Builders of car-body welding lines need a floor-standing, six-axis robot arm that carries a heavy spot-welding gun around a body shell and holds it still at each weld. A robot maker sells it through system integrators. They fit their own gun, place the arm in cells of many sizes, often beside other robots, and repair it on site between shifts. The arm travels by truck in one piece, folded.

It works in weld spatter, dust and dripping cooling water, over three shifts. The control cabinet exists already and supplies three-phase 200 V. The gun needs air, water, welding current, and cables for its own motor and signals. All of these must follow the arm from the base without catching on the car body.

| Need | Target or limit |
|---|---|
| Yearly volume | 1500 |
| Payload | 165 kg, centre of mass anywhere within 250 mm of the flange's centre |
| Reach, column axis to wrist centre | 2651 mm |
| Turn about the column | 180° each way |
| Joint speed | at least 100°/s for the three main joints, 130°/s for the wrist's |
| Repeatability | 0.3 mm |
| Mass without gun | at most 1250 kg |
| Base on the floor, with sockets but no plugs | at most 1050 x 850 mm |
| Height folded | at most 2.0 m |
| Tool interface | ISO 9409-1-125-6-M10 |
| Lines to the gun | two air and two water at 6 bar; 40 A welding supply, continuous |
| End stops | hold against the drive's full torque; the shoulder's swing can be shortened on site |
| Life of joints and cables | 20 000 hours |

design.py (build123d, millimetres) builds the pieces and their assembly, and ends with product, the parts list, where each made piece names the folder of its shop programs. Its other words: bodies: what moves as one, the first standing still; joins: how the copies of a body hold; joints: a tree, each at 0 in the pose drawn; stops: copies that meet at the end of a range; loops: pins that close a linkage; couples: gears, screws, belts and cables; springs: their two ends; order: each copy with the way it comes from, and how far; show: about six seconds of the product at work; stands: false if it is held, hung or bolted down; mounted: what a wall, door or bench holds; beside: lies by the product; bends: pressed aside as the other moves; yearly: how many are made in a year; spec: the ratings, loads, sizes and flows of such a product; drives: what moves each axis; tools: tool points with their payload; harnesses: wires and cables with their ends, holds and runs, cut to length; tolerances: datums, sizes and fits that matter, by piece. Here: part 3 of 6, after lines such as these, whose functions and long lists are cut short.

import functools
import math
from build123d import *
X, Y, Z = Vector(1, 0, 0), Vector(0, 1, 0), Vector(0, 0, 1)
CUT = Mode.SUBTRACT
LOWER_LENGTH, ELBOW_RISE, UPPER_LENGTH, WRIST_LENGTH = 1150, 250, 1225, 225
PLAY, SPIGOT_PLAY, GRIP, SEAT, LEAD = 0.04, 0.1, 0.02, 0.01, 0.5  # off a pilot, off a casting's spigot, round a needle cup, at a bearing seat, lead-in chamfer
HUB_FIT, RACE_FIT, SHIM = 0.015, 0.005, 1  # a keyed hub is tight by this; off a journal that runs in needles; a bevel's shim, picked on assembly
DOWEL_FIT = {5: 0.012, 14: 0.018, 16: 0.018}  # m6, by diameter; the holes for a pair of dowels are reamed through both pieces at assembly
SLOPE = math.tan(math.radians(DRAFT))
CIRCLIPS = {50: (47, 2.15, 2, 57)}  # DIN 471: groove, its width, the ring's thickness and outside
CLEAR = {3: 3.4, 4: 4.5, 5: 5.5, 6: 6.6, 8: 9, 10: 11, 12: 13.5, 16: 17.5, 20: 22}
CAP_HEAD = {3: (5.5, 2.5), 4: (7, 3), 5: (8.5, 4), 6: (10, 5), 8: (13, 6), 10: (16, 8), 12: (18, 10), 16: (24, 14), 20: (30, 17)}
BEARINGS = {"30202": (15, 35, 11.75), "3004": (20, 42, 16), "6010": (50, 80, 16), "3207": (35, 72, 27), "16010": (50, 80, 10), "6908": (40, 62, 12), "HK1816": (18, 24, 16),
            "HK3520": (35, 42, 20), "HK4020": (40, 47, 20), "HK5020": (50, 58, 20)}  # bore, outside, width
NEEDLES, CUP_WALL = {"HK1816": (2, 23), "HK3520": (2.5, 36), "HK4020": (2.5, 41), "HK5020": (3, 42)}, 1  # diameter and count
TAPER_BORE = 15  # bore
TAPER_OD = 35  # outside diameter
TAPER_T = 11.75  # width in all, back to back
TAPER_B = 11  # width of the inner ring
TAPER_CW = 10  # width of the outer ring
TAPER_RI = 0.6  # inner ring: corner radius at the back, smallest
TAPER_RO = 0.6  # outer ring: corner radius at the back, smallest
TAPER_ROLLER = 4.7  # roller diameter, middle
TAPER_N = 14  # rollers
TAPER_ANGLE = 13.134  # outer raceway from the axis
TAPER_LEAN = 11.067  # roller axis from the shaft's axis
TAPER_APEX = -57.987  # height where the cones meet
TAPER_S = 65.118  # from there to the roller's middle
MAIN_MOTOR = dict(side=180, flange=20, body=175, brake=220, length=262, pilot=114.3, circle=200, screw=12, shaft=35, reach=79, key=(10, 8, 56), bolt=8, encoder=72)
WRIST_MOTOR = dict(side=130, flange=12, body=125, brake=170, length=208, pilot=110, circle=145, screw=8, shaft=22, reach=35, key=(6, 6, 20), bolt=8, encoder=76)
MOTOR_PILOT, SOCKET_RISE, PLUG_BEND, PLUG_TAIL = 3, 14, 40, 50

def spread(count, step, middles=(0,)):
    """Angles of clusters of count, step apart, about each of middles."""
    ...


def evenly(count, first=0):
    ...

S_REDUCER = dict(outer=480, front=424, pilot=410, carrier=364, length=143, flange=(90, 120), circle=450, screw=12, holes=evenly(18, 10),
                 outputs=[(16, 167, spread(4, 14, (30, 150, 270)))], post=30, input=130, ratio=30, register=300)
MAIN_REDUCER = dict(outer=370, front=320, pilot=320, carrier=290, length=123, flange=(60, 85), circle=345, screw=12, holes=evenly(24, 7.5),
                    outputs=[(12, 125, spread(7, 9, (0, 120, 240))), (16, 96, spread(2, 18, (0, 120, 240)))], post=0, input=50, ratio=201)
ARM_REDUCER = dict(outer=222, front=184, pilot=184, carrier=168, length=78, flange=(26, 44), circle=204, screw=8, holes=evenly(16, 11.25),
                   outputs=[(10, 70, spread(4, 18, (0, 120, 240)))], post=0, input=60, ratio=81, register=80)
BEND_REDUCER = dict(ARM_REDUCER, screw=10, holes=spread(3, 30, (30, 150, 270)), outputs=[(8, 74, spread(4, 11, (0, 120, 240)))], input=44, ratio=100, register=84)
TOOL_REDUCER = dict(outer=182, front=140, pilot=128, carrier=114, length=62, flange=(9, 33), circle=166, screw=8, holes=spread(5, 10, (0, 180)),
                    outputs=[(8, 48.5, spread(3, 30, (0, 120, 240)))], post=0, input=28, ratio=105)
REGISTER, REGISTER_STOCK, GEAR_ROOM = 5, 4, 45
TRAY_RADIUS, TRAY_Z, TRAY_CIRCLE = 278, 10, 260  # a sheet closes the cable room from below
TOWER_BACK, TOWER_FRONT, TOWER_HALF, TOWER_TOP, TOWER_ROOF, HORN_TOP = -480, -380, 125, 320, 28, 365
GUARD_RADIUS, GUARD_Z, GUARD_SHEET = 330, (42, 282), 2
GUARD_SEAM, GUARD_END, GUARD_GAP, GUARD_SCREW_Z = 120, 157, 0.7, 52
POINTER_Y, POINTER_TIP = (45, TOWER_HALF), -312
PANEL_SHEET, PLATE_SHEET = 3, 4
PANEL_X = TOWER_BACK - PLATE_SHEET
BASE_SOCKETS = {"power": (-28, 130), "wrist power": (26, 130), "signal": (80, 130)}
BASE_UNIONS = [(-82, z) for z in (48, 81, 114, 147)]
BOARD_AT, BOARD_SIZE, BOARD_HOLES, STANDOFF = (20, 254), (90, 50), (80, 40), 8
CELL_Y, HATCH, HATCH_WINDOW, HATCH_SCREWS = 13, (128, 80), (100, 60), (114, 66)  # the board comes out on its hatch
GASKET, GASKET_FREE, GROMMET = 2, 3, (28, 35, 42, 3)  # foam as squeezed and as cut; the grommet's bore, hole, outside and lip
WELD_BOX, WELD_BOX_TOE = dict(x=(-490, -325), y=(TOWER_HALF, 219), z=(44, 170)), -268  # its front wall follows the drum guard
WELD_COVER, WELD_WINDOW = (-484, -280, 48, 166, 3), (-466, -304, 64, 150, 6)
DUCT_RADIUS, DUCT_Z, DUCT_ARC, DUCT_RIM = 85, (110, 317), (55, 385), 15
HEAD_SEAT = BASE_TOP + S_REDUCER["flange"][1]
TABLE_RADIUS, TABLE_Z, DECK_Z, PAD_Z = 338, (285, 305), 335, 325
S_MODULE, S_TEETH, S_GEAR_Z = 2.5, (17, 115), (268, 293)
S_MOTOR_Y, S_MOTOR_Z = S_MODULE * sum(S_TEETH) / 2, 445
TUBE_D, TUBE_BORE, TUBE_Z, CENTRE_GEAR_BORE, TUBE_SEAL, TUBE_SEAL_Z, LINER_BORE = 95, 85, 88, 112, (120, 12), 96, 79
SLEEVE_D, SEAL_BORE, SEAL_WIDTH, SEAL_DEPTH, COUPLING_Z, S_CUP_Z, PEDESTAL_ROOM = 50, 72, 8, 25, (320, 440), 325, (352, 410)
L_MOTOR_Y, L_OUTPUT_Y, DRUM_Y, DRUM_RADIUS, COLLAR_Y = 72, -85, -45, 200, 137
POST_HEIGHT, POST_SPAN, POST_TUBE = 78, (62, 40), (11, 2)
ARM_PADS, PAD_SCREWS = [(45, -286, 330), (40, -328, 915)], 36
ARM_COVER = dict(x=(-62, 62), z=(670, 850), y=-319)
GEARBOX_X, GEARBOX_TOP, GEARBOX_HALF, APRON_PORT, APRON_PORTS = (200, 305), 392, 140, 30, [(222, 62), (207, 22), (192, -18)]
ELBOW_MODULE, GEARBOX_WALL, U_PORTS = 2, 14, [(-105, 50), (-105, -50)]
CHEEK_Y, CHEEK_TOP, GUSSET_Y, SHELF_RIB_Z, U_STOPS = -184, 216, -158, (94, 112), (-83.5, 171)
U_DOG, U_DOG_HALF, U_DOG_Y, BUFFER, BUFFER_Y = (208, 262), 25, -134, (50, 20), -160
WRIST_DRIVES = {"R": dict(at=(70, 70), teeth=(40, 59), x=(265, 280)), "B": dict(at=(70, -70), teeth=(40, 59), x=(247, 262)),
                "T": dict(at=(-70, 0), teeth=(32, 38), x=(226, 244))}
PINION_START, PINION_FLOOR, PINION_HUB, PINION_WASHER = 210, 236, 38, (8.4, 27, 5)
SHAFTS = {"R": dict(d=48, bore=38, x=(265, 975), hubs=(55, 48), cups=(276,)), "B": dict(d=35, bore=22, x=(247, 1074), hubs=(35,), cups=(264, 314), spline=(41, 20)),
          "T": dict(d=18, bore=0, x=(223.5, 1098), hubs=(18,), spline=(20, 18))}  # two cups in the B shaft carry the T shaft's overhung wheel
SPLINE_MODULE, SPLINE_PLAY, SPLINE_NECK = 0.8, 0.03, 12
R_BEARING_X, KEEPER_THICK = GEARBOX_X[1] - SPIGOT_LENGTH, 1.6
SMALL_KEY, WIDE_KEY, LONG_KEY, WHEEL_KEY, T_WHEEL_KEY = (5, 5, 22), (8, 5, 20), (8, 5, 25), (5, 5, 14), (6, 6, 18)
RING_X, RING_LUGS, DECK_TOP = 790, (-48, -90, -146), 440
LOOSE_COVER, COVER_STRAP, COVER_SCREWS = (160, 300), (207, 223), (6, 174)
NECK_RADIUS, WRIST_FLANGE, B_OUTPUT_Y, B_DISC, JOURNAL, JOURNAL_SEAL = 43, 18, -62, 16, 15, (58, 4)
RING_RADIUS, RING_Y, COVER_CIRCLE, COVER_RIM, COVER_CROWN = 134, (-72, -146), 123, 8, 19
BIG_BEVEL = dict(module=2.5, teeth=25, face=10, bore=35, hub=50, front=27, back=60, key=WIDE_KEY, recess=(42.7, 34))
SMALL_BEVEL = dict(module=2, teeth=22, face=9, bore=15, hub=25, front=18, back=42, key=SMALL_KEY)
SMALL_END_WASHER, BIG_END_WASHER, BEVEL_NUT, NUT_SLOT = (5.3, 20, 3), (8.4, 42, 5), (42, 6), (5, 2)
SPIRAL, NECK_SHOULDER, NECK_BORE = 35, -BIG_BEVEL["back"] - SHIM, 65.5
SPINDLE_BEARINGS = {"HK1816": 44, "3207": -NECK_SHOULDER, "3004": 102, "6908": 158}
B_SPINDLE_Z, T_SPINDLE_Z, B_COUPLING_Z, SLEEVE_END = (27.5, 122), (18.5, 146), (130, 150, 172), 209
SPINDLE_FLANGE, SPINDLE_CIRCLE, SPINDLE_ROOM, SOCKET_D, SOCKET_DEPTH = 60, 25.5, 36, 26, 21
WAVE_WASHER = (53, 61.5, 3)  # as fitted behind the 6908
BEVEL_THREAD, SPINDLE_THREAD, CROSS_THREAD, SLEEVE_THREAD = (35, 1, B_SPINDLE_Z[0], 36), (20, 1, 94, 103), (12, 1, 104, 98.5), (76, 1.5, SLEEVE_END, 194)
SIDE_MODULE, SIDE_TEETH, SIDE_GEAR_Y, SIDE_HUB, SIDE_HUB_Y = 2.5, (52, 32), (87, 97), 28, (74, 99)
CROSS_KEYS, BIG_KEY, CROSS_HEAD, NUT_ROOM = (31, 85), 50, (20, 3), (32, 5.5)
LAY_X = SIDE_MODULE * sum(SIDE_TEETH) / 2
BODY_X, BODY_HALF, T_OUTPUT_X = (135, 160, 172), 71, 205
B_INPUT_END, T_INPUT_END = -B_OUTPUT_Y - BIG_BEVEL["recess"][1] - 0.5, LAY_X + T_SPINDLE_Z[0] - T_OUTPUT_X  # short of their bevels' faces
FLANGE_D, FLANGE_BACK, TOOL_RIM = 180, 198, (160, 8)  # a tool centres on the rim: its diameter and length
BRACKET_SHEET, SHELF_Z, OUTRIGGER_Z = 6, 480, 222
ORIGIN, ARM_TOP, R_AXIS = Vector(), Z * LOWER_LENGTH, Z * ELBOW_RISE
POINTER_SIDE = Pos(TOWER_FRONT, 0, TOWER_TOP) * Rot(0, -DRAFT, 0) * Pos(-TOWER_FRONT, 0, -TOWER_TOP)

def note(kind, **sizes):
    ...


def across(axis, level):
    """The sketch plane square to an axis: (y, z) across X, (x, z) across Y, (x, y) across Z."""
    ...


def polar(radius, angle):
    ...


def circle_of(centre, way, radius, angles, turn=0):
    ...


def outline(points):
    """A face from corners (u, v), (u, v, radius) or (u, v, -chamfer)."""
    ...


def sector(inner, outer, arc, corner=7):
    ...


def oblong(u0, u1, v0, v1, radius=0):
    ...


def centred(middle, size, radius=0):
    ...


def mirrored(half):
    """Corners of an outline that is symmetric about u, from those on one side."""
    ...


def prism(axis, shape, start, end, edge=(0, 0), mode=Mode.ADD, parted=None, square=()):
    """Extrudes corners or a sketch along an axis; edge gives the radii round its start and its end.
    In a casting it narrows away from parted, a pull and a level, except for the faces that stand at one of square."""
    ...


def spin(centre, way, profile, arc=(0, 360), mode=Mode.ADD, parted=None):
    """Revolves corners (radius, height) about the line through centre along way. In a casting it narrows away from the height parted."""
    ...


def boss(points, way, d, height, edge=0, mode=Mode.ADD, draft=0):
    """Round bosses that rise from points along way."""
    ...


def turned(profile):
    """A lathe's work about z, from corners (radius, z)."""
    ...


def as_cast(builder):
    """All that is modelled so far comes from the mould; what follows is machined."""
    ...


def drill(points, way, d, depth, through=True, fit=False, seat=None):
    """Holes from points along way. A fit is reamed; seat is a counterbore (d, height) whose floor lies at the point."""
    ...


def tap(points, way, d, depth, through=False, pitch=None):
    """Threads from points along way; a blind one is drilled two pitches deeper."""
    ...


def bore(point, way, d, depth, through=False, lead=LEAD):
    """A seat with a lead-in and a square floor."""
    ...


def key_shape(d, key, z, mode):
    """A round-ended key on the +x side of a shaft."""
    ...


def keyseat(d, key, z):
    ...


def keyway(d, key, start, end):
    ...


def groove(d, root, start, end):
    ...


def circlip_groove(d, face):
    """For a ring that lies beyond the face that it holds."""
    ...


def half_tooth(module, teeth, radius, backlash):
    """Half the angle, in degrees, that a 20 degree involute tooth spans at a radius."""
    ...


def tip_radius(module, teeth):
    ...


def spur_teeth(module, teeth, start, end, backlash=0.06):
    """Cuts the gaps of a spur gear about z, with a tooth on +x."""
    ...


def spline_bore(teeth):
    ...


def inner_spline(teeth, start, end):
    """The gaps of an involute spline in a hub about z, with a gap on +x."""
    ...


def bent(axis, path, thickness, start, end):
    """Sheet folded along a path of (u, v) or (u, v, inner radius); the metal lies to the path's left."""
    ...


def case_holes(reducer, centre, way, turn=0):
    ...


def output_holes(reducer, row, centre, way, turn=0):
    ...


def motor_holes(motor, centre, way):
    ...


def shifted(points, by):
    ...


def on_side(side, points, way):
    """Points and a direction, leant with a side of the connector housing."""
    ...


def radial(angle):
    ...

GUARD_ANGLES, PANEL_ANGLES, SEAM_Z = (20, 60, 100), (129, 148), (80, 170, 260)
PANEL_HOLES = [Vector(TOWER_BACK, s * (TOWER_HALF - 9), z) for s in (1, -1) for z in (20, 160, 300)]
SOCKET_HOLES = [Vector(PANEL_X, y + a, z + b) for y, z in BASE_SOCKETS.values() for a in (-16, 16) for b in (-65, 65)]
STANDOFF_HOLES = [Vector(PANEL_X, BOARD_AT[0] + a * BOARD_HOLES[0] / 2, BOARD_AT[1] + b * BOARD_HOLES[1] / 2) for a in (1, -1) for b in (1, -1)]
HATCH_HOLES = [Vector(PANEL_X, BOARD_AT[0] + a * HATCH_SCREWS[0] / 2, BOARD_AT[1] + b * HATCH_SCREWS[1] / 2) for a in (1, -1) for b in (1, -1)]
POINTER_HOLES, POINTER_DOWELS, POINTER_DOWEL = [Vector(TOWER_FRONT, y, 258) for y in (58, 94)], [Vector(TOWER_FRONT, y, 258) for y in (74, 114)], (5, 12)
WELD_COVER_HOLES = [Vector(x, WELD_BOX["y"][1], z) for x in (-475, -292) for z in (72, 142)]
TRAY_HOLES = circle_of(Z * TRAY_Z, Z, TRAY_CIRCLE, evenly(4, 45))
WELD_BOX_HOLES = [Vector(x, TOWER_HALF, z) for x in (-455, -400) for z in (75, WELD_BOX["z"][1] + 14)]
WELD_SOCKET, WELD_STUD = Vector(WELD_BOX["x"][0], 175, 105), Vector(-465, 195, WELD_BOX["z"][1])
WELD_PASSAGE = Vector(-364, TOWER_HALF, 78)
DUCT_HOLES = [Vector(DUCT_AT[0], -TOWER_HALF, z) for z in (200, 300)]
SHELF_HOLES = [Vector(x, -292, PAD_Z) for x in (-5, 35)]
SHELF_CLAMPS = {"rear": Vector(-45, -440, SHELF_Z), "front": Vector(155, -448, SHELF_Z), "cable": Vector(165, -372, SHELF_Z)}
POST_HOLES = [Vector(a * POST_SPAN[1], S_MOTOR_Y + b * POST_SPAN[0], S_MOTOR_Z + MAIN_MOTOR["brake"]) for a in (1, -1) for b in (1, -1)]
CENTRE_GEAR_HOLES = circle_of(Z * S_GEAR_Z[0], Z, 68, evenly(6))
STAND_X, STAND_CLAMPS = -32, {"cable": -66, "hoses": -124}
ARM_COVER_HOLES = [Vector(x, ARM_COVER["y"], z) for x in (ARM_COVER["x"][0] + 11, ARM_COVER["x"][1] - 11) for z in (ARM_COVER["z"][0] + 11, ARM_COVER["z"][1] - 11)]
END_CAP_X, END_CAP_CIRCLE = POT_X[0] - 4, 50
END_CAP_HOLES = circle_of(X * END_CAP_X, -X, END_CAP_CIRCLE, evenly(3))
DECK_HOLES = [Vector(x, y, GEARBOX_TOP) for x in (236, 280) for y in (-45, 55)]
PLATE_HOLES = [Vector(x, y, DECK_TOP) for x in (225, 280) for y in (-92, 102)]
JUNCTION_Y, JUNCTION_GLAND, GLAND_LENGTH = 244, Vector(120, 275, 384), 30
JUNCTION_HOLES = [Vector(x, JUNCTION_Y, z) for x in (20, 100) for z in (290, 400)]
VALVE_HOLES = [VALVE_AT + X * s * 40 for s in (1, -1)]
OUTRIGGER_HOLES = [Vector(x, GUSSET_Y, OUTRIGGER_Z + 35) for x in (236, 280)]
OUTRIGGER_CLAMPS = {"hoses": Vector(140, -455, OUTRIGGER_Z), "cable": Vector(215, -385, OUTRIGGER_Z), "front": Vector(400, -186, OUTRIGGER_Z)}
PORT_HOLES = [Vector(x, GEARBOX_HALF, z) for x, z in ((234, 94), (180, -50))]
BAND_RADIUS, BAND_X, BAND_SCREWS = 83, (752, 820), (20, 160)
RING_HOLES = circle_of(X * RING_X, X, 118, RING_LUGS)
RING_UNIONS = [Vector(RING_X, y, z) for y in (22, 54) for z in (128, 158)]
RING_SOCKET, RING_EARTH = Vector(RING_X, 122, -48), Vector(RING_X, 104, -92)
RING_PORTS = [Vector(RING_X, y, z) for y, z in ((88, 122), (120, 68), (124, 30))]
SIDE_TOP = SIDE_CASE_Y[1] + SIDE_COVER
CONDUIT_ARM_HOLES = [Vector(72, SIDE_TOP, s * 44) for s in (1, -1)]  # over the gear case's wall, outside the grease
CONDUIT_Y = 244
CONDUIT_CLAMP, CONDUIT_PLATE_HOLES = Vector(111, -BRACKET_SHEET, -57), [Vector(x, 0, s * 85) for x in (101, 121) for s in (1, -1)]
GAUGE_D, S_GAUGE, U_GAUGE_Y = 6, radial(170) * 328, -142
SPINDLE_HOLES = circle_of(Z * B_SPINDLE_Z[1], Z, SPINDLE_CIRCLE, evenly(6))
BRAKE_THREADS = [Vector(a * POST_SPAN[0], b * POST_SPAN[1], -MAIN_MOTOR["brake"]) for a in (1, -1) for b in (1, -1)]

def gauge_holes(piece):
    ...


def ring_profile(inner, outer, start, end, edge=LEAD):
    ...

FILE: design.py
def motor_pinion(axis):
    """Keyed on the motor's shaft and drawn against its collar by a central screw."""
    (x0, x1), teeth, hole = WRIST_DRIVES[axis]["x"], WRIST_DRIVES[axis]["teeth"][0], (WRIST_MOTOR["shaft"] + SEAT) / 2
    tip, hub, recess = tip_radius(ELBOW_MODULE, teeth), PINION_HUB / 2, PINION_WASHER[1] / 2 + 0.5
    with BuildPart() as pinion:
        turned([(hole, PINION_START, -LEAD), (hub, PINION_START, -LEAD), (hub, x0), (tip, x0), (tip, x1), (recess, x1, -LEAD), (recess, PINION_FLOOR), (hole, PINION_FLOOR)])
        keyway(WRIST_MOTOR["shaft"], WRIST_MOTOR["key"], PINION_START, x1)
        spur_teeth(ELBOW_MODULE, teeth, x0, x1)
    return pinion.part


def make_t_wheel():
    return shaft_wheel("T")


def make_b_wheel():
    return shaft_wheel("B")


def make_r_wheel():
    return shaft_wheel("R")


def shaft_wheel(axis):
    """Pressed on its shaft on the bench."""
    seat, teeth, (start, end) = SHAFTS[axis]["hubs"][0], WRIST_DRIVES[axis]["teeth"][1], WRIST_DRIVES[axis]["x"]
    hole, tip = (seat - HUB_FIT - RACE_FIT * (axis != "R")) / 2, tip_radius(ELBOW_MODULE, teeth)
    with BuildPart() as wheel:
        turned([(hole, start, -LEAD), (tip, start), (tip, end), (hole, end, -LEAD)])
        keyway(seat, shaft_key(axis), start, end)
        spur_teeth(ELBOW_MODULE, teeth, start, end)
    return wheel.part


def shaft_key(axis):
    return T_WHEEL_KEY if axis == "T" else WHEEL_KEY


def side_gear(teeth):
    """It slides on; the shaft's nut clamps its hub against the bearings."""
    (start, end), hub, hole, tip = SIDE_HUB_Y, SIDE_HUB / 2, SMALL_BEVEL["bore"] / 2 + SEAT, tip_radius(SIDE_MODULE, teeth)
    with BuildPart() as wheel:
        turned([(hole, start, -LEAD), (hub, start, -2), (hub, SIDE_GEAR_Y[0], 1), (tip, SIDE_GEAR_Y[0]), (tip, SIDE_GEAR_Y[1]), (hub, SIDE_GEAR_Y[1], 1), (hub, end, -LEAD), (hole, end, -LEAD)])
        keyway(SMALL_BEVEL["bore"], SMALL_KEY, start, end)
        spur_teeth(SIDE_MODULE, teeth, *SIDE_GEAR_Y)
    return wheel.part


def make_side_wheel():
    return side_gear(SIDE_TEETH[0])


def make_side_pinion():
    return side_gear(SIDE_TEETH[1])


def key_places(axis):
    return [(shaft_key(axis), sum(WRIST_DRIVES[axis]["x"]) / 2)] + [(LONG_KEY, SHAFTS["R"]["x"][1] - 18)] * (axis == "R")


def stepped_shaft(hole, start, lands):
    """A shaft from lands (diameter, where it ends)."""
    profile = []
    for d, end in lands:
        profile += [(d / 2, profile[-1][1] if profile else start), (d / 2, end)]
    turned([(hole / 2, start), (*profile[0], -LEAD), *profile[1:-1], (*profile[-1], -LEAD), (hole / 2, end)])


def shaft_keyseats(axis):
    for d, (key, z) in zip(SHAFTS[axis]["hubs"], key_places(axis)):
        keyseat(d, key, z)


def cup_seat(axis, size):
    """The needle cups' seat in a shaft's rear end, behind a mouth that lets them pass."""
    (_, d, width), mouth, cups = BEARINGS[size], SHAFTS[axis]["x"][0], SHAFTS[axis]["cups"]
    bore(Z * mouth, Z, d + 0.8, cups[0] - mouth, lead=0)
    bore(Z * cups[0], Z, d - GRIP, cups[-1] + width - cups[0], lead=0)


def splined_shaft(axis):
    """After its ground body come a neck for the hob and the spline."""
    (start, end), (teeth, length) = SHAFTS[axis]["x"], SHAFTS[axis]["spline"]
    stepped_shaft(SHAFTS[axis]["bore"], start, [(SHAFTS[axis]["d"] - RACE_FIT, end - length), (2 * tip_radius(SPLINE_MODULE, teeth), end)])
    groove(SHAFTS[axis]["d"], spline_bore(teeth) - 0.6, end - length - SPLINE_NECK, end - length)
    shaft_keyseats(axis)
    spur_teeth(SPLINE_MODULE, teeth, end - length, end, SPLINE_PLAY)


def make_r_shaft():
    """The wheel and the bearing stand against one collar; the seal's land and the body pass freely through the bearing."""
    size, (seat, _, width) = SHAFTS["R"], BEARINGS["6010"]
    with BuildPart() as shaft:
        stepped_shaft(size["bore"], size["x"][0], [(size["hubs"][0], WRIST_DRIVES["R"]["x"][1]), (59, R_BEARING_X), (seat + SEAT, R_BEARING_X + width + 1),
                                                   (seat - PLAY, R_BEARING_X + width + 20), (size["d"], size["x"][1])])
        circlip_groove(seat, R_BEARING_X + width)
        cup_seat("R", "HK3520")
        shaft_keyseats("R")
    return shaft.part


def make_b_shaft():
    with BuildPart() as shaft:
        splined_shaft("B")
        cup_seat("B", "HK1816")
    return shaft.part


def make_t_shaft():
    with BuildPart() as shaft:
        splined_shaft("T")
    return shaft.part


def spindle_seat(size):
    """Bore, outside and both faces of a bearing in the neck."""
    inner, outer, width = BEARINGS[size]
    return inner, outer, SPINDLE_BEARINGS[size], SPINDLE_BEARINGS[size] + width


def make_b_spindle():
    """A nut on its nose clamps bevel, shim and bearing against the collar. The small bevel's hub turns inside the nose."""
    (start, end), (seat, _, _, collar), (_, cup, *cup_z), (_, ring, floor, _) = B_SPINDLE_Z, *map(spindle_seat, ("3207", "HK1816", "3004"))
    nose, flange = (SMALL_BEVEL["hub"] + 1) / 2, SPINDLE_FLANGE / 2
    with BuildPart() as spindle:
        turned([(nose, start, -LEAD), (seat / 2, start, -LEAD), (seat / 2, BEVEL_THREAD[3]), ((seat + SEAT) / 2, BEVEL_THREAD[3]), ((seat + SEAT) / 2, collar), (22.5, collar), (22.5, collar + 3),
                (flange, collar + 3, -1), (flange, end, -LEAD), (ring / 2, end, -LEAD), (ring / 2, floor), (SPINDLE_ROOM / 2, floor), (SPINDLE_ROOM / 2, SPINDLE_THREAD[2] - 2),
                (cup / 2 - 2, SPINDLE_THREAD[2] - 2), (cup / 2 - 2, cup_z[1]), ((cup - GRIP) / 2, cup_z[1]), ((cup - GRIP) / 2, cup_z[0]), (nose, cup_z[0])])
        keyseat(seat, WIDE_KEY, BIG_KEY)
        tap(SPINDLE_HOLES, -Z, 4, 10)
    return spindle.part


def make_bevel_nut():
    (d, width), (slot, depth) = BEVEL_NUT, NUT_SLOT
    with BuildPart() as nut:
        turned([(BEVEL_THREAD[0] / 2, 0), (d / 2, 0, -0.3), (d / 2, width, -0.3), (BEVEL_THREAD[0] / 2, width)])
        for size in ((d + 2, slot), (slot, d + 2)):
            prism(Z, centred((0, 0), size), width - depth, width, mode=CUT)
    return nut.part


def make_b_coupling():
    """Its spigot clamps the T spindle's bearing through a shim, and its hub takes the B shaft's spline."""
    (_, ring, _, back), (seat, _, shoulder, _), face, (flange, spline, end) = spindle_seat("3004"), spindle_seat("6908"), B_SPINDLE_Z[1], B_COUPLING_Z
    teeth, spigot, hub = SHAFTS["B"]["spline"][0], (ring - SEAT) / 2, seat / 2 + 1.5
    with BuildPart() as coupling:
        turned([(SPINDLE_ROOM / 2, back + SHIM), (spigot, back + SHIM, -LEAD), (spigot, face), (SPINDLE_FLANGE / 2, face, -LEAD), (SPINDLE_FLANGE / 2, flange, -LEAD), (hub, flange), (hub, shoulder),
                ((seat + SEAT) / 2, shoulder), ((seat + SEAT) / 2, end, -LEAD), (spline_bore(teeth) / 2, end, -2), (spline_bore(teeth) / 2, spline), (SPINDLE_ROOM / 2, spline)])
        drill(SPINDLE_HOLES, Z, CLEAR[4], flange - face)
        inner_spline(teeth, spline, end)
    return coupling.part


def make_t_spindle():
    """Bevel seat, needle journal, the bearing's thread and seat, and a socket for the T shaft's spline."""
    (start, end), (seat, _, _, collar), teeth = T_SPINDLE_Z, spindle_seat("3004"), SHAFTS["T"]["spline"][0]
    with BuildPart() as spindle:
        stepped_shaft(0, start, [(SMALL_BEVEL["bore"] + SEAT, SMALL_BEVEL["back"] + SHIM), (BEARINGS["HK1816"][0] - RACE_FIT, SPINDLE_THREAD[2]), (seat, SPINDLE_THREAD[3]),
                                 (seat + SEAT, collar), (SOCKET_D, end)])
        keyseat(SMALL_BEVEL["bore"], SMALL_KEY, CROSS_KEYS[0])
        tap([Z * start], Z, 5, 11)
        bore(Z * end, -Z, spline_bore(teeth), SOCKET_DEPTH + 3, lead=2)
        inner_spline(teeth, end - SOCKET_DEPTH, end)
    return spindle.part


def make_cross_shaft():
    """Its nut clamps bevel, shim, both cones with their spacer, and the spur gear against the head."""
    d, front = SMALL_BEVEL["bore"], SMALL_BEVEL["front"]
    with BuildPart() as shaft:
        stepped_shaft(0, front - CROSS_HEAD[1], [(CROSS_HEAD[0], front), (d + SEAT, CROSS_THREAD[3] - 1.5), (CROSS_THREAD[0], CROSS_THREAD[2])])
        for z in CROSS_KEYS:
            keyseat(d, SMALL_KEY, z)
    return shaft.part


def make_neck_sleeve():
    """Screwed into the neck with a pin spanner, it clamps the 3207 against its shoulder. The 6908 slides in its bore, against a wave washer."""
    (_, ring, _, start), (_, guide, _, back), (thread, _, end, neck) = spindle_seat("3207"), spindle_seat("6908"), SLEEVE_THREAD
    inner, outer, lip, shoulder = guide / 2 + SEAT, (ring - PLAY) / 2, WAVE_WASHER[0] / 2, back + WAVE_WASHER[2]
    with BuildPart() as sleeve:
        turned([(inner, start, -1), (outer, start, -LEAD), (outer, neck), (thread / 2, neck, -1), (thread / 2, end, -1), (lip, end, -LEAD), (lip, shoulder), (inner, shoulder)])
        drill(circle_of(Z * end, Z, 33, evenly(4)), -Z, 5, 7, through=False)
    return sleeve.part


def make_round_cover():
    with BuildPart() as cover:
        spin(ORIGIN, Z, [(0, 12), (88, 12, 3), (96, 0), (RING_RADIUS - 2, 0), (RING_RADIUS - 2, COVER_RIM, 3), (104, COVER_RIM, 3), (95, COVER_CROWN, 3), (0, COVER_CROWN)], parted=0)
        spin(Z * COVER_CROWN, Z, [(12, 0), (13, -2), (16, -2), (17, 0)], mode=CUT)  # sets off the plug's boss
        as_cast(cover)
        drill(circle_of(ORIGIN, Z, COVER_CIRCLE, evenly(6, 6)), Z, CLEAR[6], COVER_RIM)
        tap(circle_of(ORIGIN, Z, COVER_CIRCLE, (90,)), Z, 6, COVER_RIM, through=True)  # for a jacking screw
        tap([Z * COVER_CROWN], -Z, 10, COVER_CROWN - 12, through=True, pitch=1)
    return cover.part


def make_tool_flange():
    """The tool's face follows ISO 9409-1-125-6-M10; the wider part behind its rim takes the zeroing gauge."""
    height, seat = WRIST_LENGTH - FLANGE_BACK, T_OUTPUT_X - FLANGE_BACK
    pilot, rim, step = TOOL_REDUCER["carrier"] / 2, (TOOL_RIM[0] - PLAY) / 2, height - TOOL_RIM[1]
    with BuildPart() as flange:
        turned([(20, seat), (pilot, seat), (pilot, 0, -LEAD), (FLANGE_D / 2, 0, -1), (FLANGE_D / 2, step, -1), (rim, step), (rim, height, -1), (40, height, -LEAD), (40, height - 8), (20, height - 8, -LEAD)])
        drill(output_holes(TOOL_REDUCER, 0, Z * (height - 9), Z), -Z, CLEAR[8], height - 9 - seat, seat=(14, 9))
        tap(circle_of(Z * height, Z, 62.5, evenly(6, 15)), -Z, 10, 15)
        drill(circle_of(Z * height, Z, 62.5, (45,)), -Z, 10, 12, through=False, fit=True)
        gauge_holes("flange")
    return flange.part


# ---------------------------------------------------------------- sheet metal


def rolled(radius, arc, start, end, holes=(), notches=()):
    """Sheet rolled about z, with holes (angle, z, d) and notches (first angle, last angle, depth) at its start."""
    note("rolled", radius=radius, arc=arc, start=start, end=end, holes=holes, notches=notches, thickness=GUARD_SHEET)
    spin(ORIGIN, Z, oblong(radius, radius + GUARD_SHEET, start, end), arc)
    for *span, depth in notches:
        spin(ORIGIN, Z, oblong(radius - 1, radius + GUARD_SHEET + 1, start, start + depth), span, CUT)
    for angle, z, d in holes:
        boss([radial(angle) * (radius - 2) + Z * z], radial(angle), d, GUARD_SHEET + 4, mode=CUT)


def guard(first, last, angles, side):
    with BuildPart() as shell:
        rolled(GUARD_RADIUS, sorted((side * (first + GUARD_GAP), side * (last - GUARD_GAP))), *GUARD_Z, [(side * a, GUARD_SCREW_Z, CLEAR[6]) for a in angles])
    return shell.part


def make_left_drum_guard():
    return guard(0, GUARD_SEAM, GUARD_ANGLES, 1)


def make_right_drum_guard():
    return guard(0, GUARD_SEAM, GUARD_ANGLES, -1)


def make_left_drum_panel():
    return guard(GUARD_SEAM, GUARD_END, PANEL_ANGLES, 1)


def make_right_drum_panel():
    return guard(GUARD_SEAM, GUARD_END, PANEL_ANGLES, -1)


def make_seam_strip():
    with BuildPart() as strip:
        prism(X, oblong(-12, 12, 66, GUARD_Z[1], 2), GUARD_RADIUS + GUARD_SHEET, GUARD_RADIUS + 2 * GUARD_SHEET)
        drill([(GUARD_RADIUS + GUARD_SHEET, 0, z) for z in SEAM_Z], X, CLEAR[6], GUARD_SHEET)
    return strip.part


def make_seam_bar():
    face = math.sqrt(GUARD_RADIUS ** 2 - 12 ** 2)
    with BuildPart() as bar:
        prism(X, oblong(-12, 12, 66, GUARD_Z[1] - 8, 2), face - 6, face)
        tap([(face, 0, z) for z in SEAM_Z], -X, 6, 6, through=True)
    return bar.part


def make_hose_duct():
    with BuildPart() as duct:
        rolled(DUCT_RADIUS, DUCT_ARC, *DUCT_Z, [(90, hole.Z, CLEAR[6]) for hole in DUCT_HOLES])
    return duct.part


def make_duct_rim():
    with BuildPart() as rim:
        prism(Z, sector(DUCT_RADIUS + GUARD_SHEET - DUCT_RIM, DUCT_RADIUS + GUARD_SHEET, DUCT_ARC, 2), DUCT_Z[1], DUCT_Z[1] + PANEL_SHEET)
    return rim.part


def make_chafe_band():
    with BuildPart() as band:
        rolled(BAND_RADIUS, (5, 175), *BAND_X, [(angle, sum(BAND_X) / 2, CLEAR[6]) for angle in BAND_SCREWS])
    return band.part


def make_hose_cover():
    """Shields the hose loops of the upper arm."""
    with BuildPart() as cover:
        rolled(LOOSE_COVER[0], (0, 180), 0, LOOSE_COVER[1], [(a, z, CLEAR[6]) for a in COVER_SCREWS for z in (12, sum(COVER_STRAP) / 2)], [(112, 148, 100)])
    return cover.part


def make_cover_strap():
    with BuildPart() as strap:
        rolled(LOOSE_COVER[0] + GUARD_SHEET, (0, 180), *COVER_STRAP, [(a, sum(COVER_STRAP) / 2, CLEAR[6]) for a in COVER_SCREWS])
    return strap.part


def make_connector_plate():
    with BuildPart() as plate:
        prism(X, oblong(-TOWER_HALF, TOWER_HALF, 4, TOWER_TOP - 8, 3), PANEL_X, TOWER_BACK)
        for y, z in BASE_SOCKETS.values():
            prism(X, oblong(y - 17.5, y + 17.5, z - 56, z + 56, 2), PANEL_X, TOWER_BACK, mode=CUT)  # cut-out for a size 24B bulkhead housing
        drill(PANEL_HOLES, -X, CLEAR[6], PLATE_SHEET)
        drill([(PANEL_X, *place) for place in BASE_UNIONS], X, 20.4, PLATE_SHEET)
        prism(X, centred(BOARD_AT, HATCH_WINDOW, 4), PANEL_X, TOWER_BACK, mode=CUT)
        tap(SOCKET_HOLES + HATCH_HOLES, X, 4, PLATE_SHEET, through=True)
    return plate.part


def make_battery_hatch():
    with BuildPart() as hatch:
        prism(X, centred(BOARD_AT, HATCH, 6), PANEL_X - PLATE_SHEET, PANEL_X)
        drill(HATCH_HOLES, -X, CLEAR[4], PLATE_SHEET)
        tap(STANDOFF_HOLES, -X, 3, PLATE_SHEET, through=True)
    return hatch.part


def make_s_pointer():
    """Dowelled to the base. The gauge goes through the head's table into its reamed hole."""
    with BuildPart() as pointer:
        bent(Y, [(POINTER_TIP, GUARD_Z[1]), *[(TOWER_FRONT + (TOWER_TOP - z) * SLOPE, z) for z in (GUARD_Z[1], 246)]], PANEL_SHEET, *POINTER_Y)
        drill(*on_side(POINTER_SIDE, POINTER_HOLES, X), CLEAR[6], PANEL_SHEET)
        drill(*on_side(POINTER_SIDE, shifted(POINTER_DOWELS, X * PANEL_SHEET), -X), POINTER_DOWEL[0], PANEL_SHEET, fit=True)
        drill([S_GAUGE + Z * GUARD_Z[1]], -Z, GAUGE_D, PANEL_SHEET, fit=True)
    return pointer.part

def make_weld_box():
    (x0, x1), (y0, y1), (z0, z1) = WELD_BOX.values()
    with BuildPart() as box:
        bent(Z, [(x1, y0 + PANEL_SHEET), (WELD_BOX_TOE, y1), (x0, y1), (x0, y0 + PANEL_SHEET)], PANEL_SHEET, z0 + PANEL_SHEET, z1 - PANEL_SHEET)
        prism(Y, oblong(*WELD_WINDOW), y1 - PANEL_SHEET, y1, mode=CUT)  # to the socket's terminals
        drill([WELD_SOCKET], X, 32.4, PANEL_SHEET)
        tap(WELD_COVER_HOLES, -Y, 4, PANEL_SHEET, through=True)
    return box.part


def make_weld_box_back():
    """Seam-welded to the walls like lid and floor. It lies on the base in liquid sealant."""
    (x0, x1), (y0, _), (z0, z1) = WELD_BOX.values()
    with BuildPart() as back:
        prism(Y, [(x0, z0), (x1, z0), (x1, z1), (TOWER_FRONT, z1), (TOWER_FRONT, z1 + 28, 3), (x0, z1 + 28, 3)], y0, y0 + PANEL_SHEET)
        drill(WELD_BOX_HOLES, Y, CLEAR[6], PANEL_SHEET)
        drill([WELD_PASSAGE], Y, GROMMET[1], PANEL_SHEET)
    return back.part


def make_cable_tray():
    with BuildPart() as tray:
        with BuildSketch(mode=Mode.PRIVATE) as plan:
            Circle(TRAY_RADIUS)
        prism(Z, plan.sketch, TRAY_Z - GUARD_SHEET, TRAY_Z)
        drill(TRAY_HOLES, -Z, CLEAR[6], GUARD_SHEET)
    return tray.part


def weld_box_shutter(start, thickness):
    prism(Y, oblong(*WELD_COVER), WELD_BOX["y"][1] + start, WELD_BOX["y"][1] + start + thickness)
    drill(shifted(WELD_COVER_HOLES, Y * start), Y, CLEAR[4], thickness)


def make_weld_box_cover():
    with BuildPart() as cover:
        weld_box_shutter(GASKET, GUARD_SHEET)
    return cover.part


def make_weld_box_gasket():
    with BuildPart() as gasket:
        weld_box_shutter(GASKET - GASKET_FREE, GASKET_FREE)
        prism(Y, oblong(*WELD_WINDOW), WELD_BOX["y"][0], WELD_BOX["y"][1] + GASKET, mode=CUT)
    return gasket.part


def weld_box_plate(z):
    (x0, x1), (y0, y1), _ = WELD_BOX.values()
    prism(Z, [(x0, y0 + PANEL_SHEET), (x1, y0 + PANEL_SHEET), (WELD_BOX_TOE, y1, 2 * PANEL_SHEET), (x0, y1, 2 * PANEL_SHEET)], z, z + PANEL_SHEET)


def make_weld_box_lid():
    with BuildPart() as lid:
        weld_box_plate(WELD_STUD.Z - PANEL_SHEET)
        tap([WELD_STUD], -Z, 6, PANEL_SHEET, through=True)
    return lid.part


def make_weld_box_floor():
    with BuildPart() as floor:
        weld_box_plate(WELD_BOX["z"][0])
    return floor.part


def make_motor_guard():
    z = POST_HOLES[0].Z + POST_HEIGHT
    with BuildPart() as plate:
        prism(Z, oblong(-POST_SPAN[1] - 12, POST_SPAN[1] + 12, S_MOTOR_Y - POST_SPAN[0] - 12, S_MOTOR_Y + POST_SPAN[0] + 12, 12), z, z + PANEL_SHEET)
        drill(shifted(POST_HOLES, Z * POST_HEIGHT), Z, CLEAR[6], PANEL_SHEET)
    return plate.part


def make_hose_shelf():
    under = SHELF_Z - BRACKET_SHEET
    with BuildPart() as shelf:
        bent(X, [(-480, under), (-340, under), (-340, PAD_Z), (-275, PAD_Z)], BRACKET_SHEET, -70, 185)
        prism(Y, oblong(55, 200, PAD_Z - 10, under - 30, 8), -350, -270, mode=CUT)
        prism(Y, oblong(-85, -25, PAD_Z - 10, under - 30, 8), -350, -270, mode=CUT)
        drill(SHELF_HOLES, Z, CLEAR[8], BRACKET_SHEET)
        drill(SHELF_CLAMPS.values(), -Z, CLEAR[8], BRACKET_SHEET)
    return shelf.part


def make_hose_stand():
    with BuildPart() as bracket:
        bent(Z, [(20, 0), (STAND_X, 0), (STAND_X, -148)], BRACKET_SHEET, -32, 32)
        drill([Z * s * PAD_SCREWS / 2 for s in (1, -1)], -Y, CLEAR[8], BRACKET_SHEET)
        drill([(STAND_X, y, 0) for y in STAND_CLAMPS.values()], X, CLEAR[8], BRACKET_SHEET)
    return bracket.part


def make_arm_cover():
    with BuildPart() as cover:
        prism(Y, oblong(*ARM_COVER["x"], *ARM_COVER["z"], 12), ARM_COVER["y"] - PANEL_SHEET, ARM_COVER["y"])
        drill(ARM_COVER_HOLES, -Y, CLEAR[6], PANEL_SHEET)
    return cover.part


def make_end_cap():
    with BuildPart() as cap:
        lobes = [(*polar(radius, angle + by), size) for angle in evenly(3, 90) for radius, by, size in ((66, 0, 10), (44, 60, 36))]
        prism(X, lobes, END_CAP_X - PLATE_SHEET, END_CAP_X)
        drill(END_CAP_HOLES, -X, CLEAR[6], PLATE_SHEET)
        drill([X * END_CAP_X], -X, 5, PLATE_SHEET)  # vent
    return cap.part


def make_outrigger():
    with BuildPart() as bracket:
        bent(X, [(-482, OUTRIGGER_Z), (GUSSET_Y, OUTRIGGER_Z), (GUSSET_Y, OUTRIGGER_Z + 85)], BRACKET_SHEET, 115, 425)
        prism(Z, [(240, -500), (240, -260, 30), (300, -205, 30), (440, -205), (440, -500)], OUTRIGGER_Z, OUTRIGGER_Z + BRACKET_SHEET, mode=CUT)
        drill(OUTRIGGER_HOLES, -Y, CLEAR[8], BRACKET_SHEET)
        drill(OUTRIGGER_CLAMPS.values(), Z, CLEAR[8], BRACKET_SHEET)
    return bracket.part


def make_deck_riser():
    top = DECK_TOP - 2 * PLATE_SHEET
    with BuildPart() as riser:
        bent(X, [(-104, top), (-66, top), (-66, GEARBOX_TOP), (76, GEARBOX_TOP), (76, top), (114, top)], PLATE_SHEET, *GEARBOX_X)
        drill(DECK_HOLES, Z, CLEAR[8], PLATE_SHEET)
        drill(shifted(PLATE_HOLES, Z * -PLATE_SHEET), -Z, CLEAR[8], PLATE_SHEET)
    return riser.part


def make_valve_deck():
    with BuildPart() as deck:
        bent(X, [(JUNCTION_Y, 270), (JUNCTION_Y, DECK_TOP), (-104, DECK_TOP)], PLATE_SHEET, 0, 320)
        prism(Y, oblong(125, 335, 255, DECK_TOP - 28, 8), JUNCTION_Y - 10, JUNCTION_Y, mode=CUT)
        drill(PLATE_HOLES + VALVE_HOLES, -Z, CLEAR[8], PLATE_SHEET)
        drill(JUNCTION_HOLES, -Y, CLEAR[6], PLATE_SHEET)
    return deck.part


def make_port_plate():
    with BuildPart() as plate:
        prism(Y, [(217, 110, 10), (260, 94, 10), (198, -67, 10), (155, -51, 10)], GEARBOX_HALF, GEARBOX_HALF + PANEL_SHEET)
        drill(PORT_HOLES, Y, CLEAR[5], PANEL_SHEET)
        drill([(x, GEARBOX_HALF, z) for x, z in APRON_PORTS], Y, 20.4, PANEL_SHEET)
    return plate.part


def make_hose_ring():
    with BuildPart() as ring:
        prism(X, [(-10, 182, 10), (80, 182, 30), (152, 70, 90), (152, -80, 90), (60, -150, 90), (-10, -150, 10), (-10, -86, 4), (86, -86, 85), (86, 86, 85), (-10, 86, 4)], RING_X, RING_X + BRACKET_SHEET)
        drill(RING_HOLES, X, CLEAR[6], BRACKET_SHEET)
        drill(RING_UNIONS + RING_PORTS, X, 20.4, BRACKET_SHEET)
        drill([RING_SOCKET], X, 32.4, BRACKET_SHEET)
        tap([RING_EARTH], X, 6, BRACKET_SHEET, through=True)
    return ring.part


def make_conduit_arm():
    with BuildPart() as bracket:
        bent(Z, [(58, SIDE_TOP), (110, SIDE_TOP), (110, CONDUIT_Y - BRACKET_SHEET), (62, CONDUIT_Y - BRACKET_SHEET)], BRACKET_SHEET, -56, 56)
        for start, end in ((-56, -42), (42, 56)):  # leaves two ears on the foot
            prism(Z, [(86, SIDE_TOP), (120, SIDE_TOP), (120, CONDUIT_Y), (50, CONDUIT_Y), (50, SIDE_TOP + 20), (86, SIDE_TOP + 20)], start, end, mode=CUT)
        drill(CONDUIT_ARM_HOLES, Y, CLEAR[8], BRACKET_SHEET)
    return bracket.part


def make_conduit_plate():
    with BuildPart() as plate:
        bent(Z, [(-52, 0), (140, 0), (152, 12)], PLATE_SHEET, -94, 94)
        prism(Y, mirrored([(-52, 52, 10), (4, 80, 20), (70, 80, 10), (90, 94, 10), (160, 94)]), 0, 20, mode=Mode.INTERSECT)
        drill(CONDUIT_PLATE_HOLES, Y, CLEAR[6], PLATE_SHEET)
        drill([CONDUIT_CLAMP + Y * BRACKET_SHEET], Y, CLEAR[8], PLATE_SHEET)
    return plate.part


def make_conduit_bar():
    with BuildPart() as bar:
        prism(Y, mirrored([(52, 46, 6), (92, 70, 10), (92, 94, 3), (130, 94, 3)]), -BRACKET_SHEET, 0)
        tap(CONDUIT_PLATE_HOLES, -Y, 6, BRACKET_SHEET, through=True)
        tap([CONDUIT_CLAMP], Y, 8, BRACKET_SHEET, through=True)
    return bar.part


def make_battery_board():
    with BuildPart() as board:
        prism(Z, oblong(-BOARD_SIZE[0] / 2, BOARD_SIZE[0] / 2, -BOARD_SIZE[1] / 2, BOARD_SIZE[1] / 2), 0, 1.6)
        drill([(a * BOARD_HOLES[0] / 2, b * BOARD_HOLES[1] / 2) for a in (1, -1) for b in (1, -1)], Z, 3.2, 1.6)
        drill([(s * 23.24, CELL_Y - s * 6) for s in (1, -1)], Z, 2.64, 1.6)  # for the pegs of a Keystone 2460 AA holder
    return board.part


# ---------------------------------------------------------------- bought units


def tube(inner, outer, start, end, mode=Mode.ADD):
    spin(ORIGIN, Z, oblong(inner / 2, outer / 2, start, end), mode=mode)


def hexagon(across_flats):
    return [polar(across_flats / math.sqrt(3), angle) for angle in evenly(6)]


def socket_z(motor):
    return 30 - motor["body"]


def make_motor_stator(motor):
    """Finned frame with flange, windings and the power socket on +x."""
    half, neck = motor["side"] / 2, motor["shaft"] + 8
    notch = motor["circle"] / math.sqrt(8) - motor["screw"] - 1
    fins = [y * notch / 5.5 for y in range(-4, 5)]
    side = [(notch, -notch), (half - 1, -notch)] + [(half - 1 - deep, y + by) for y in fins for deep, by in ((0, -2.5), (7, -2), (7, 2), (0, 2.5))] + [(half - 1, notch)]
    with BuildPart() as stator:
        prism(Z, oblong(-half, half, -half, half, 16), -motor["flange"], 0)
        prism(Z, [tuple(Vector(*p).rotate(Axis.Z, angle))[:2] for angle in evenly(4) for p in side], -motor["body"], -motor["flange"])
        boss([ORIGIN], Z, motor["pilot"] - PLAY, MOTOR_PILOT, edge=-LEAD)
        prism(X, oblong(-22, 22, socket_z(motor) - 22, socket_z(motor) + 22, 4), half - 10, half + 3)
        boss([(half, 0, socket_z(motor))], X, 28, SOCKET_RISE)
        tube(0, half + 2, 12 - motor["body"], -motor["flange"] - 8, CUT)
        tube(0, neck + 0.1, -motor["body"], MOTOR_PILOT, CUT)
        boss(motor_holes(motor, ORIGIN, Z), -Z, CLEAR[motor["screw"]], motor["flange"], mode=CUT)
    return stator.part


def make_motor_rotor(motor):
    """Shaft with its key, magnets and brake disc."""
    collar = PINION_START - GEARBOX_X[0] if motor is WRIST_MOTOR else S_MOTOR_Z - COUPLING_Z[1]
    with BuildPart() as rotor:
        tube(0, motor["shaft"] + 8, 4 - motor["brake"], collar)
        spin(ORIGIN, Z, [(0, 0), (motor["shaft"] / 2, 0), (motor["shaft"] / 2, motor["reach"], -LEAD), (0, motor["reach"])])
        tube(0, motor["side"] / 2, 12.2 - motor["body"], -motor["flange"] - 8.2)
        tube(0, motor["side"] * 0.55, -motor["body"] - 14, -motor["body"] - 8)
        key_shape(motor["shaft"], motor["key"], motor["reach"] - 3 - motor["key"][2] / 2, Mode.ADD)
        tube(0, motor["bolt"], motor["reach"] - 20, motor["reach"], CUT)
    return rotor.part


def make_motor_brake(motor):
    half = motor["side"] / 2 - 2
    notch = motor["circle"] / math.sqrt(8) - motor["screw"] - 1
    with BuildPart() as brake:
        prism(Z, [(*tuple(Vector(*p).rotate(Axis.Z, angle))[:2], 4) for angle in evenly(4) for p in ((notch, -notch), (half, 4 - notch), (half, notch - 4))], -motor["brake"], -motor["body"], edge=(2, 0))
        tube(0, motor["shaft"] + 10, 3 - motor["brake"], -motor["body"], CUT)
        tube(0, motor["side"] * 0.55 + 2, -motor["body"] - 14.3, -motor["body"] - 7.7, CUT)
        back, middle = -motor["brake"], -(motor["brake"] + motor["body"]) / 2
        flute = [(motor["encoder"] / 2 + 8, back), (half, back), (half, -motor["body"] - 8), (half - 7, -motor["body"] - 8), (half - 7, back + 8), (motor["encoder"] / 2 + 14, back + 8)]
        add([Rot(0, 0, angle) * Solid.extrude(across(Y, y - 2) * outline(flute), Y * 4) for angle in (90, 180, 270) for y in spread(7, 8)], mode=CUT)
        prism(X, centred((0, middle), (56, 34), 3), half, half + 2)  # terminal cover
        boss([(half + 2, a * 22, middle + b * 11) for a in (1, -1) for b in (1, -1)], X, 6, 2, edge=1)
        if motor is MAIN_MOTOR:
            boss(BRAKE_THREADS, Z, 6, 16, mode=CUT)
            for tie in circle_of(Z * back, Z, 66, evenly(4, 45)):
                boss([tie], -Z, CAP_HEAD[8][0], 8, edge=1)
                prism(Z, [(tie.X + u, tie.Y + v) for u, v in hexagon(CAP_HEAD[8][1])], back - 8, back - 4, mode=CUT)
    return brake.part


def make_encoder(motor):
    half = motor["encoder"] / 2
    with BuildPart() as encoder:
        prism(Z, [(-half, -half, 20), (half, -half, 6), (half, half, 6), (-half, half, 20)], -motor["length"], -motor["brake"], edge=(3, 0))
        boss([(half, 0, 20 - motor["length"])], X, 18, 6)
        boss([Z * -motor["length"]], -Z, 12, 1.5)
        prism(Z, hexagon(4), -motor["length"] - 1.5, 1 - motor["length"], mode=CUT)
        prism(Z, oblong(-half, half, -half, half, 6), -motor["brake"] - 6, -motor["brake"])
        boss([(4.5 - half, s * (half - 4.5), -motor["brake"] - 6) for s in (1, -1)], -Z, 5.5, 3, edge=0.5)
    return encoder.part


def make_power_plug():
    """Screwed onto the socket along -z; the cable leaves along +x."""
    with BuildPart() as plug:
        spin(ORIGIN, Z, [(14, -10), (20, -10, 1), (20, 12, 1), (17, 12), (17, PLUG_BEND - 20), (0, PLUG_BEND - 20), (0, 0), (14, 0)])
        add(Solid.revolve(Pos(0, 0, PLUG_BEND - 20) * Face(Wire.make_circle(17)), 90, Axis((20, 0, PLUG_BEND - 20), Y)))
        spin(Z * PLUG_BEND, X, [(0, 20), (18.5, 20), (18.5, 36, 1), (12, 36), (11, PLUG_TAIL), (0, PLUG_TAIL)])
    return plug.part


def inside(reducer):
    """Depths of the room between the carrier's two flanges, the cranks' circle and their diameter."""
    hollow = reducer["input"] / 2 + 1
    depth = min(0.27 * reducer["length"], 30)
    return depth, reducer["length"] * 0.76, (reducer["carrier"] / 2 + hollow) / 2, (reducer["carrier"] / 2 - hollow) * 0.3


def posts(reducer, grow, start, end, mode):
    for middle in evenly(3, reducer["post"]):
        spin(ORIGIN, Z, oblong(inside(reducer)[2] - grow, reducer["carrier"] / 2 - 4 + grow, start, end), (middle - 26 - grow, middle + 26 + grow), mode)


def crank_places(reducer, z=0):
    return circle_of(Z * z, Z, inside(reducer)[2], evenly(3, reducer["post"] + 60))


def race(reducer):
    """Outside diameter of a reducer's main bearings and of its pin ring."""
    return (reducer["carrier"] + min(reducer["front"], reducer["pilot"])) / 2


def make_reducer_case(reducer, tapped=False):
    (near, far), length = reducer["flange"], reducer["length"]
    hole, front, pilot = race(reducer) / 2, (reducer["front"] - SPIGOT_PLAY) / 2, (reducer["pilot"] - SPIGOT_PLAY) / 2
    with BuildPart() as case:
        spin(ORIGIN, Z, [(hole, -8), (front, -8), (front, -near), (reducer["outer"] / 2, -near, -1), (reducer["outer"] / 2, -far, -1), (pilot, -far), (pilot, 3 - length, -1), (hole, 3 - length)])
        if reducer is BEND_REDUCER:  # its case is the output, and its end plate bears the input shaft
            spin(ORIGIN, Z, [(hole, 5 - length), (pilot - 1, 5 - length), (pilot - 1, -5 - length), (reducer["input"] / 2 + 0.05, -5 - length), (reducer["input"] / 2 + 0.05, -1 - length), (hole, -1 - length)])
        boss(case_holes(reducer, Z * -near, Z), -Z, reducer["screw"] if tapped else CLEAR[reducer["screw"]], far - near, mode=CUT)
    return case.part


def make_reducer_carrier(reducer):
    near, far, _, crank = inside(reducer)
    with BuildPart() as carrier:
        tube(0, reducer["carrier"] - PLAY, -near, 0)
        tube(0, reducer["carrier"] - PLAY, -reducer["length"], -far)
        posts(reducer, 0, -far, -near, Mode.ADD)
        if "register" in reducer:
            spin(ORIGIN, Z, ring_profile(reducer["register"] - 18, reducer["register"] - PLAY, -1, REGISTER))
        tube(0, reducer["input"] + 0.1, -reducer["length"], -10 if reducer in (MAIN_REDUCER, TOOL_REDUCER) else 0, CUT)
        boss(crank_places(reducer, -near / 2), -Z, crank, reducer["length"], mode=CUT)
        for row, (d, _, _) in enumerate(reducer["outputs"]):
            if reducer is S_REDUCER:
                boss(output_holes(reducer, row, ORIGIN, Z), -Z, CLEAR[d], reducer["length"], mode=CUT)
                boss(output_holes(reducer, row, Z * -reducer["length"], Z), Z, 26, 17, mode=CUT)
            else:
                boss(output_holes(reducer, row, ORIGIN, Z), -Z, d, near - 1, mode=CUT)
    return carrier.part


def make_main_bearing(reducer):
    with BuildPart() as bearing:
        tube(reducer["carrier"] + PLAY, race(reducer), 8 - inside(reducer)[0], 0)
    return bearing.part


def make_cycloid_disc(reducer):
    """Drawn to the root of its lobes."""
    near, far, _, crank = inside(reducer)
    width = (far - near) / 2
    with BuildPart() as disc:
        tube(reducer["input"] + 12, race(reducer) - 1, 0.2 - width, -0.2)
        posts(reducer, 1.5, -width, 0, CUT)
        boss(crank_places(reducer), -Z, crank * 1.4, width, mode=CUT)
    return disc.part


def make_crank(reducer):
    near, far, _, d = inside(reducer)
    with BuildPart() as crank:
        tube(0, d, -reducer["length"], -near / 2)
        tube(0, d * 1.4, -far, -near)
    return crank.part


def make_reducer_input(reducer):
    near, far, _, _ = inside(reducer)
    d, length = reducer["input"], reducer["length"]
    with BuildPart() as gear:
        tube(0, d + 8, 0.2 - far, -0.2 - near)
        if reducer is S_REDUCER:
            seat = S_GEAR_Z[0] - HEAD_SEAT
            tube(0, d, 8 - length, seat)
            tube(0, 156, 1, seat)
            tube(0, CENTRE_GEAR_BORE - PLAY, seat, seat + 8)
            tube(0, TUBE_D + 5, -length, seat + 8, CUT)
            boss(shifted(CENTRE_GEAR_HOLES, Z * -HEAD_SEAT), -Z, 8, seat - 1, mode=CUT)
        elif reducer is MAIN_REDUCER:
            face = L_OUTPUT_Y - L_MOTOR_Y
            tube(0, d, face + 5, -12)
            tube(0, MAIN_MOTOR["shaft"], face, face + MAIN_MOTOR["reach"], CUT)
            keyway(MAIN_MOTOR["shaft"], MAIN_MOTOR["key"], face, face + MAIN_MOTOR["reach"])
        elif reducer is ARM_REDUCER:
            tube(0, d, -length, -4)
            tube(0, SHAFTS["R"]["d"] + PLAY, -length, 0, CUT)
            keyway(SHAFTS["R"]["d"], WIDE_KEY, -length, 0)
        elif reducer is BEND_REDUCER:
            shoulder = -B_OUTPUT_Y - BIG_BEVEL["back"] - SHIM
            tube(0, d, -5 - length, shoulder)
            tube(0, BIG_BEVEL["bore"] + SEAT, shoulder, B_INPUT_END)
            tube(0, 8, B_INPUT_END - 18, B_INPUT_END, CUT)
            keyseat(BIG_BEVEL["bore"], WIDE_KEY, -B_OUTPUT_Y - BIG_KEY)
        else:
            shoulder = LAY_X + SMALL_BEVEL["back"] + SHIM - T_OUTPUT_X
            tube(0, d, shoulder, -12)
            tube(0, SMALL_BEVEL["bore"] + SEAT, T_INPUT_END, shoulder)
            tube(0, 5, T_INPUT_END, T_INPUT_END + 11, CUT)
            keyseat(SMALL_BEVEL["bore"], SMALL_KEY, LAY_X + CROSS_KEYS[0] - T_OUTPUT_X)
    return gear.part


def make_mitre_gear(hand, module, teeth, face, bore, hub, front, back, key, recess=None):
    """A ground spiral mitre gear with its apex at the origin; hand is 1 or -1. Its flanks are drawn as arcs"""
    cone, virtual = module * teeth / math.sqrt(2), teeth * math.sqrt(2)
    on_cone = lambda along, high: ((along + high * along / cone) / math.sqrt(2), (along - high * along / cone) / math.sqrt(2))
    toe, heel, hole = on_cone(cone - face, module), on_cone(cone, -2.4 * module), bore / 2
    mouth = [(hole, recess[1], -LEAD), (recess[0] / 2, recess[1]), (recess[0] / 2, front)] if recess else [(hole, front, -LEAD)]
    flank = [polar(cone + h * module, 180 / virtual - half_tooth(module, virtual, cone + h * module, 0.1)) for h in (-1.25, 0, 1.15)]
    sections = []
    for along in spread(4, face / 3 + 1, (cone - face / 2,)):
        sides = [[Vector(on_cone(along, u - cone)[0], s * v * along / cone, on_cone(along, u - cone)[1]) for u, v in flank] for s in (1, -1)]
        edges = [Edge.make_three_point_arc(*side) for side in sides] + [Edge.make_line(sides[0][k], sides[1][k]) for k in (0, 2)]
        twist = hand * math.sqrt(2) * math.tan(math.radians(SPIRAL)) * math.log(along / (cone - face / 2))
        sections.append(Rot(0, 0, math.degrees(twist)) * Wire(edges))
    gap = Solid.make_loft(sections)
    with BuildPart() as gear:
        spin(ORIGIN, Z, [*mouth, (toe[0] + toe[1] - front, front), toe, (*on_cone(cone, module), -0.8), heel, (hub / 2, heel[1]), (hub / 2, back, -LEAD), (hole, back, -LEAD)])
        keyway(bore, key, front - 1, back)
        add([Rot(0, 0, angle) * gap for angle in evenly(teeth, 180 / teeth)], mode=CUT)
    return gear.part


def make_circlip(d):
    root, _, thickness, outer = CIRCLIPS[d]
    with BuildPart() as clip:
        spin(ORIGIN, Z, oblong(root / 2, outer / 2, 0, thickness), (12, 348))
    return clip.part


def make_grease_nipple():
    with BuildPart() as nipple:
        spin(ORIGIN, Z, [(0, -5.5), (5, -5.5, -LEAD), (5, 3), (2.3, 4), (2.3, 6), (3.25, 7.5, 1), (2.3, 10), (0, 10)])
        prism(Z, hexagon(11), 0, 3)
        tube(0, 2, -5.5, 9, CUT)
    return nipple.part


def make_buffer():
    with BuildPart() as buffer:
        boss([ORIGIN], Z, *BUFFER, edge=4)
        tube(0, 10, -15, 0)
    return buffer.part


def make_hexagon_plug():
    with BuildPart() as plug:
        spin(ORIGIN, Z, [(0, -14), (10, -14, -1), (10, 0), (12.5, 0), (12.5, 4), (0, 4)])
        prism(Z, hexagon(19), 4, 12)
    return plug.part


def make_dowel(d, length):
    with BuildPart() as dowel:
        spin(ORIGIN, Z, ring_profile(0, d + DOWEL_FIT[d], 0, length, 1))
    return dowel.part


def make_ring(inner, outer, width):
    with BuildPart() as ring:
        tube(inner, outer, 0, width)
    return ring.part


def make_needle_cup(inner, outer, width, needle):
    lip = inner / 2 + 0.2 * needle
    with BuildPart() as cup:
        spin(ORIGIN, Z, [(lip, -width / 2), (outer / 2, -width / 2, 0.8 * CUP_WALL), (outer / 2, width / 2, 0.8 * CUP_WALL), (lip, width / 2)])
        Cylinder(outer / 2 - CUP_WALL, width - 2 * CUP_WALL, mode=CUT)
    return cup.part


def make_needles(inner, width, needle, count):
    middle, room = (inner + needle) / 2, width - 2 * CUP_WALL
    with BuildPart() as needles:
        tube(2 * middle - 0.4 * needle, 2 * middle + 0.5 * needle, 0.1 - room / 2, room / 2 - 0.1)
        with PolarLocations(middle, count):
            Cylinder(needle / 2 - 0.01, room - 0.4 * needle - 0.6)
    return needles.part


def make_taper_outer_ring():
    slope = math.tan(math.radians(TAPER_ANGLE))
    with BuildPart() as ring:
        Cylinder(TAPER_OD / 2, TAPER_CW, align=(Align.CENTER, Align.CENTER, Align.MIN))
        fillet(ring.edges().filter_by(GeomType.CIRCLE).sort_by(Axis.Z)[0], TAPER_RO)
        Cone(0.04 - TAPER_APEX * slope, 0.04 + (TAPER_CW - TAPER_APEX) * slope, TAPER_CW, align=(Align.CENTER, Align.CENTER, Align.MIN), mode=Mode.SUBTRACT)
    return ring.part


def make_taper_inner_ring():
    half = math.radians(TAPER_ANGLE - TAPER_LEAN)  # the roller's own taper
    slope = math.tan(math.radians(TAPER_LEAN) - half)
    long = 0.68 * TAPER_B
    low, high = TAPER_T - 0.87 * TAPER_B, TAPER_T - 0.19 * TAPER_B  # the raceway lies between two ribs
    r_low, r_high = (low - TAPER_APEX) * slope + 0.05, (high - TAPER_APEX) * slope + 0.05
    cage = (TAPER_BORE + TAPER_OD) / 4 + 0.2 * TAPER_ROLLER
    flare = 0.41 * TAPER_B * math.tan(math.radians(TAPER_LEAN))
    with BuildPart() as ring:
        with Locations((0, 0, (low + high) / 2)):
            Cone(cage - flare, cage + flare, 0.82 * TAPER_B)
            Cone(cage - flare - 0.12 * TAPER_ROLLER, cage + flare - 0.12 * TAPER_ROLLER, 0.82 * TAPER_B, mode=Mode.SUBTRACT)
        with Locations(*[Rot(0, 0, 360 * k / TAPER_N) * Pos(0, 0, TAPER_APEX) * Rot(0, TAPER_LEAN, 0) * Pos(0, 0, TAPER_S) for k in range(TAPER_N)]):
            Cone((TAPER_S - long / 2) * math.tan(half), (TAPER_S + long / 2) * math.tan(half), long)
        with BuildSketch(Plane.XZ):
            Polygon((TAPER_BORE / 2, TAPER_T - TAPER_B), (r_low + 0.12 * TAPER_ROLLER, TAPER_T - TAPER_B), (r_low + 0.12 * TAPER_ROLLER, low), (r_low, low), (r_high, high),
                    (r_high + 0.35 * TAPER_ROLLER, high), (r_high + 0.35 * TAPER_ROLLER, TAPER_T), (TAPER_BORE / 2, TAPER_T), align=None)
        revolve(axis=Axis.Z)
        fillet(ring.edges().filter_by(GeomType.CIRCLE).group_by(Axis.Z)[-1].sort_by(SortBy.RADIUS)[0], TAPER_RI)
    return ring.part

def make_lock_nut(thread, outer, face, width):
    """Its face is z = 0."""
    with BuildPart() as nut:
        spin(ORIGIN, Z, [(thread / 2, 0), (face / 2, 0), (outer / 2, 1.5), (outer / 2, width), (thread / 2, width)])
        with PolarLocations(outer / 2, 4):
            Box(4, 3.5, 2 * width, mode=CUT)
    return nut.part


def make_race(seat, split, width, play):
    """A ball bearing's ring. The balls are a band on the inner one, and run in the groove of the outer"""
    land, edge = split / 2 + play, width / 4 - play
    with BuildPart() as race:
        turned([(seat / 2, 0), (land, 0), (land, edge), (land + 1, edge), (land + 1, width - edge), (land, width - edge), (land, width), (seat / 2, width)])
    return race.part


def make_bearing_ring(size, which):
    inner, outer, width = BEARINGS[size]
    if size == "30202":
        return make_taper_inner_ring() if which == "inner" else make_taper_outer_ring()
    if size in NEEDLES:
        return make_needles(inner, width, *NEEDLES[size]) if which == "inner" else make_needle_cup(inner, outer, width, NEEDLES[size][0])
    return make_race(inner if which == "inner" else outer, inner + (outer - inner) / 3, width, 0 if which == "inner" else 0.05)
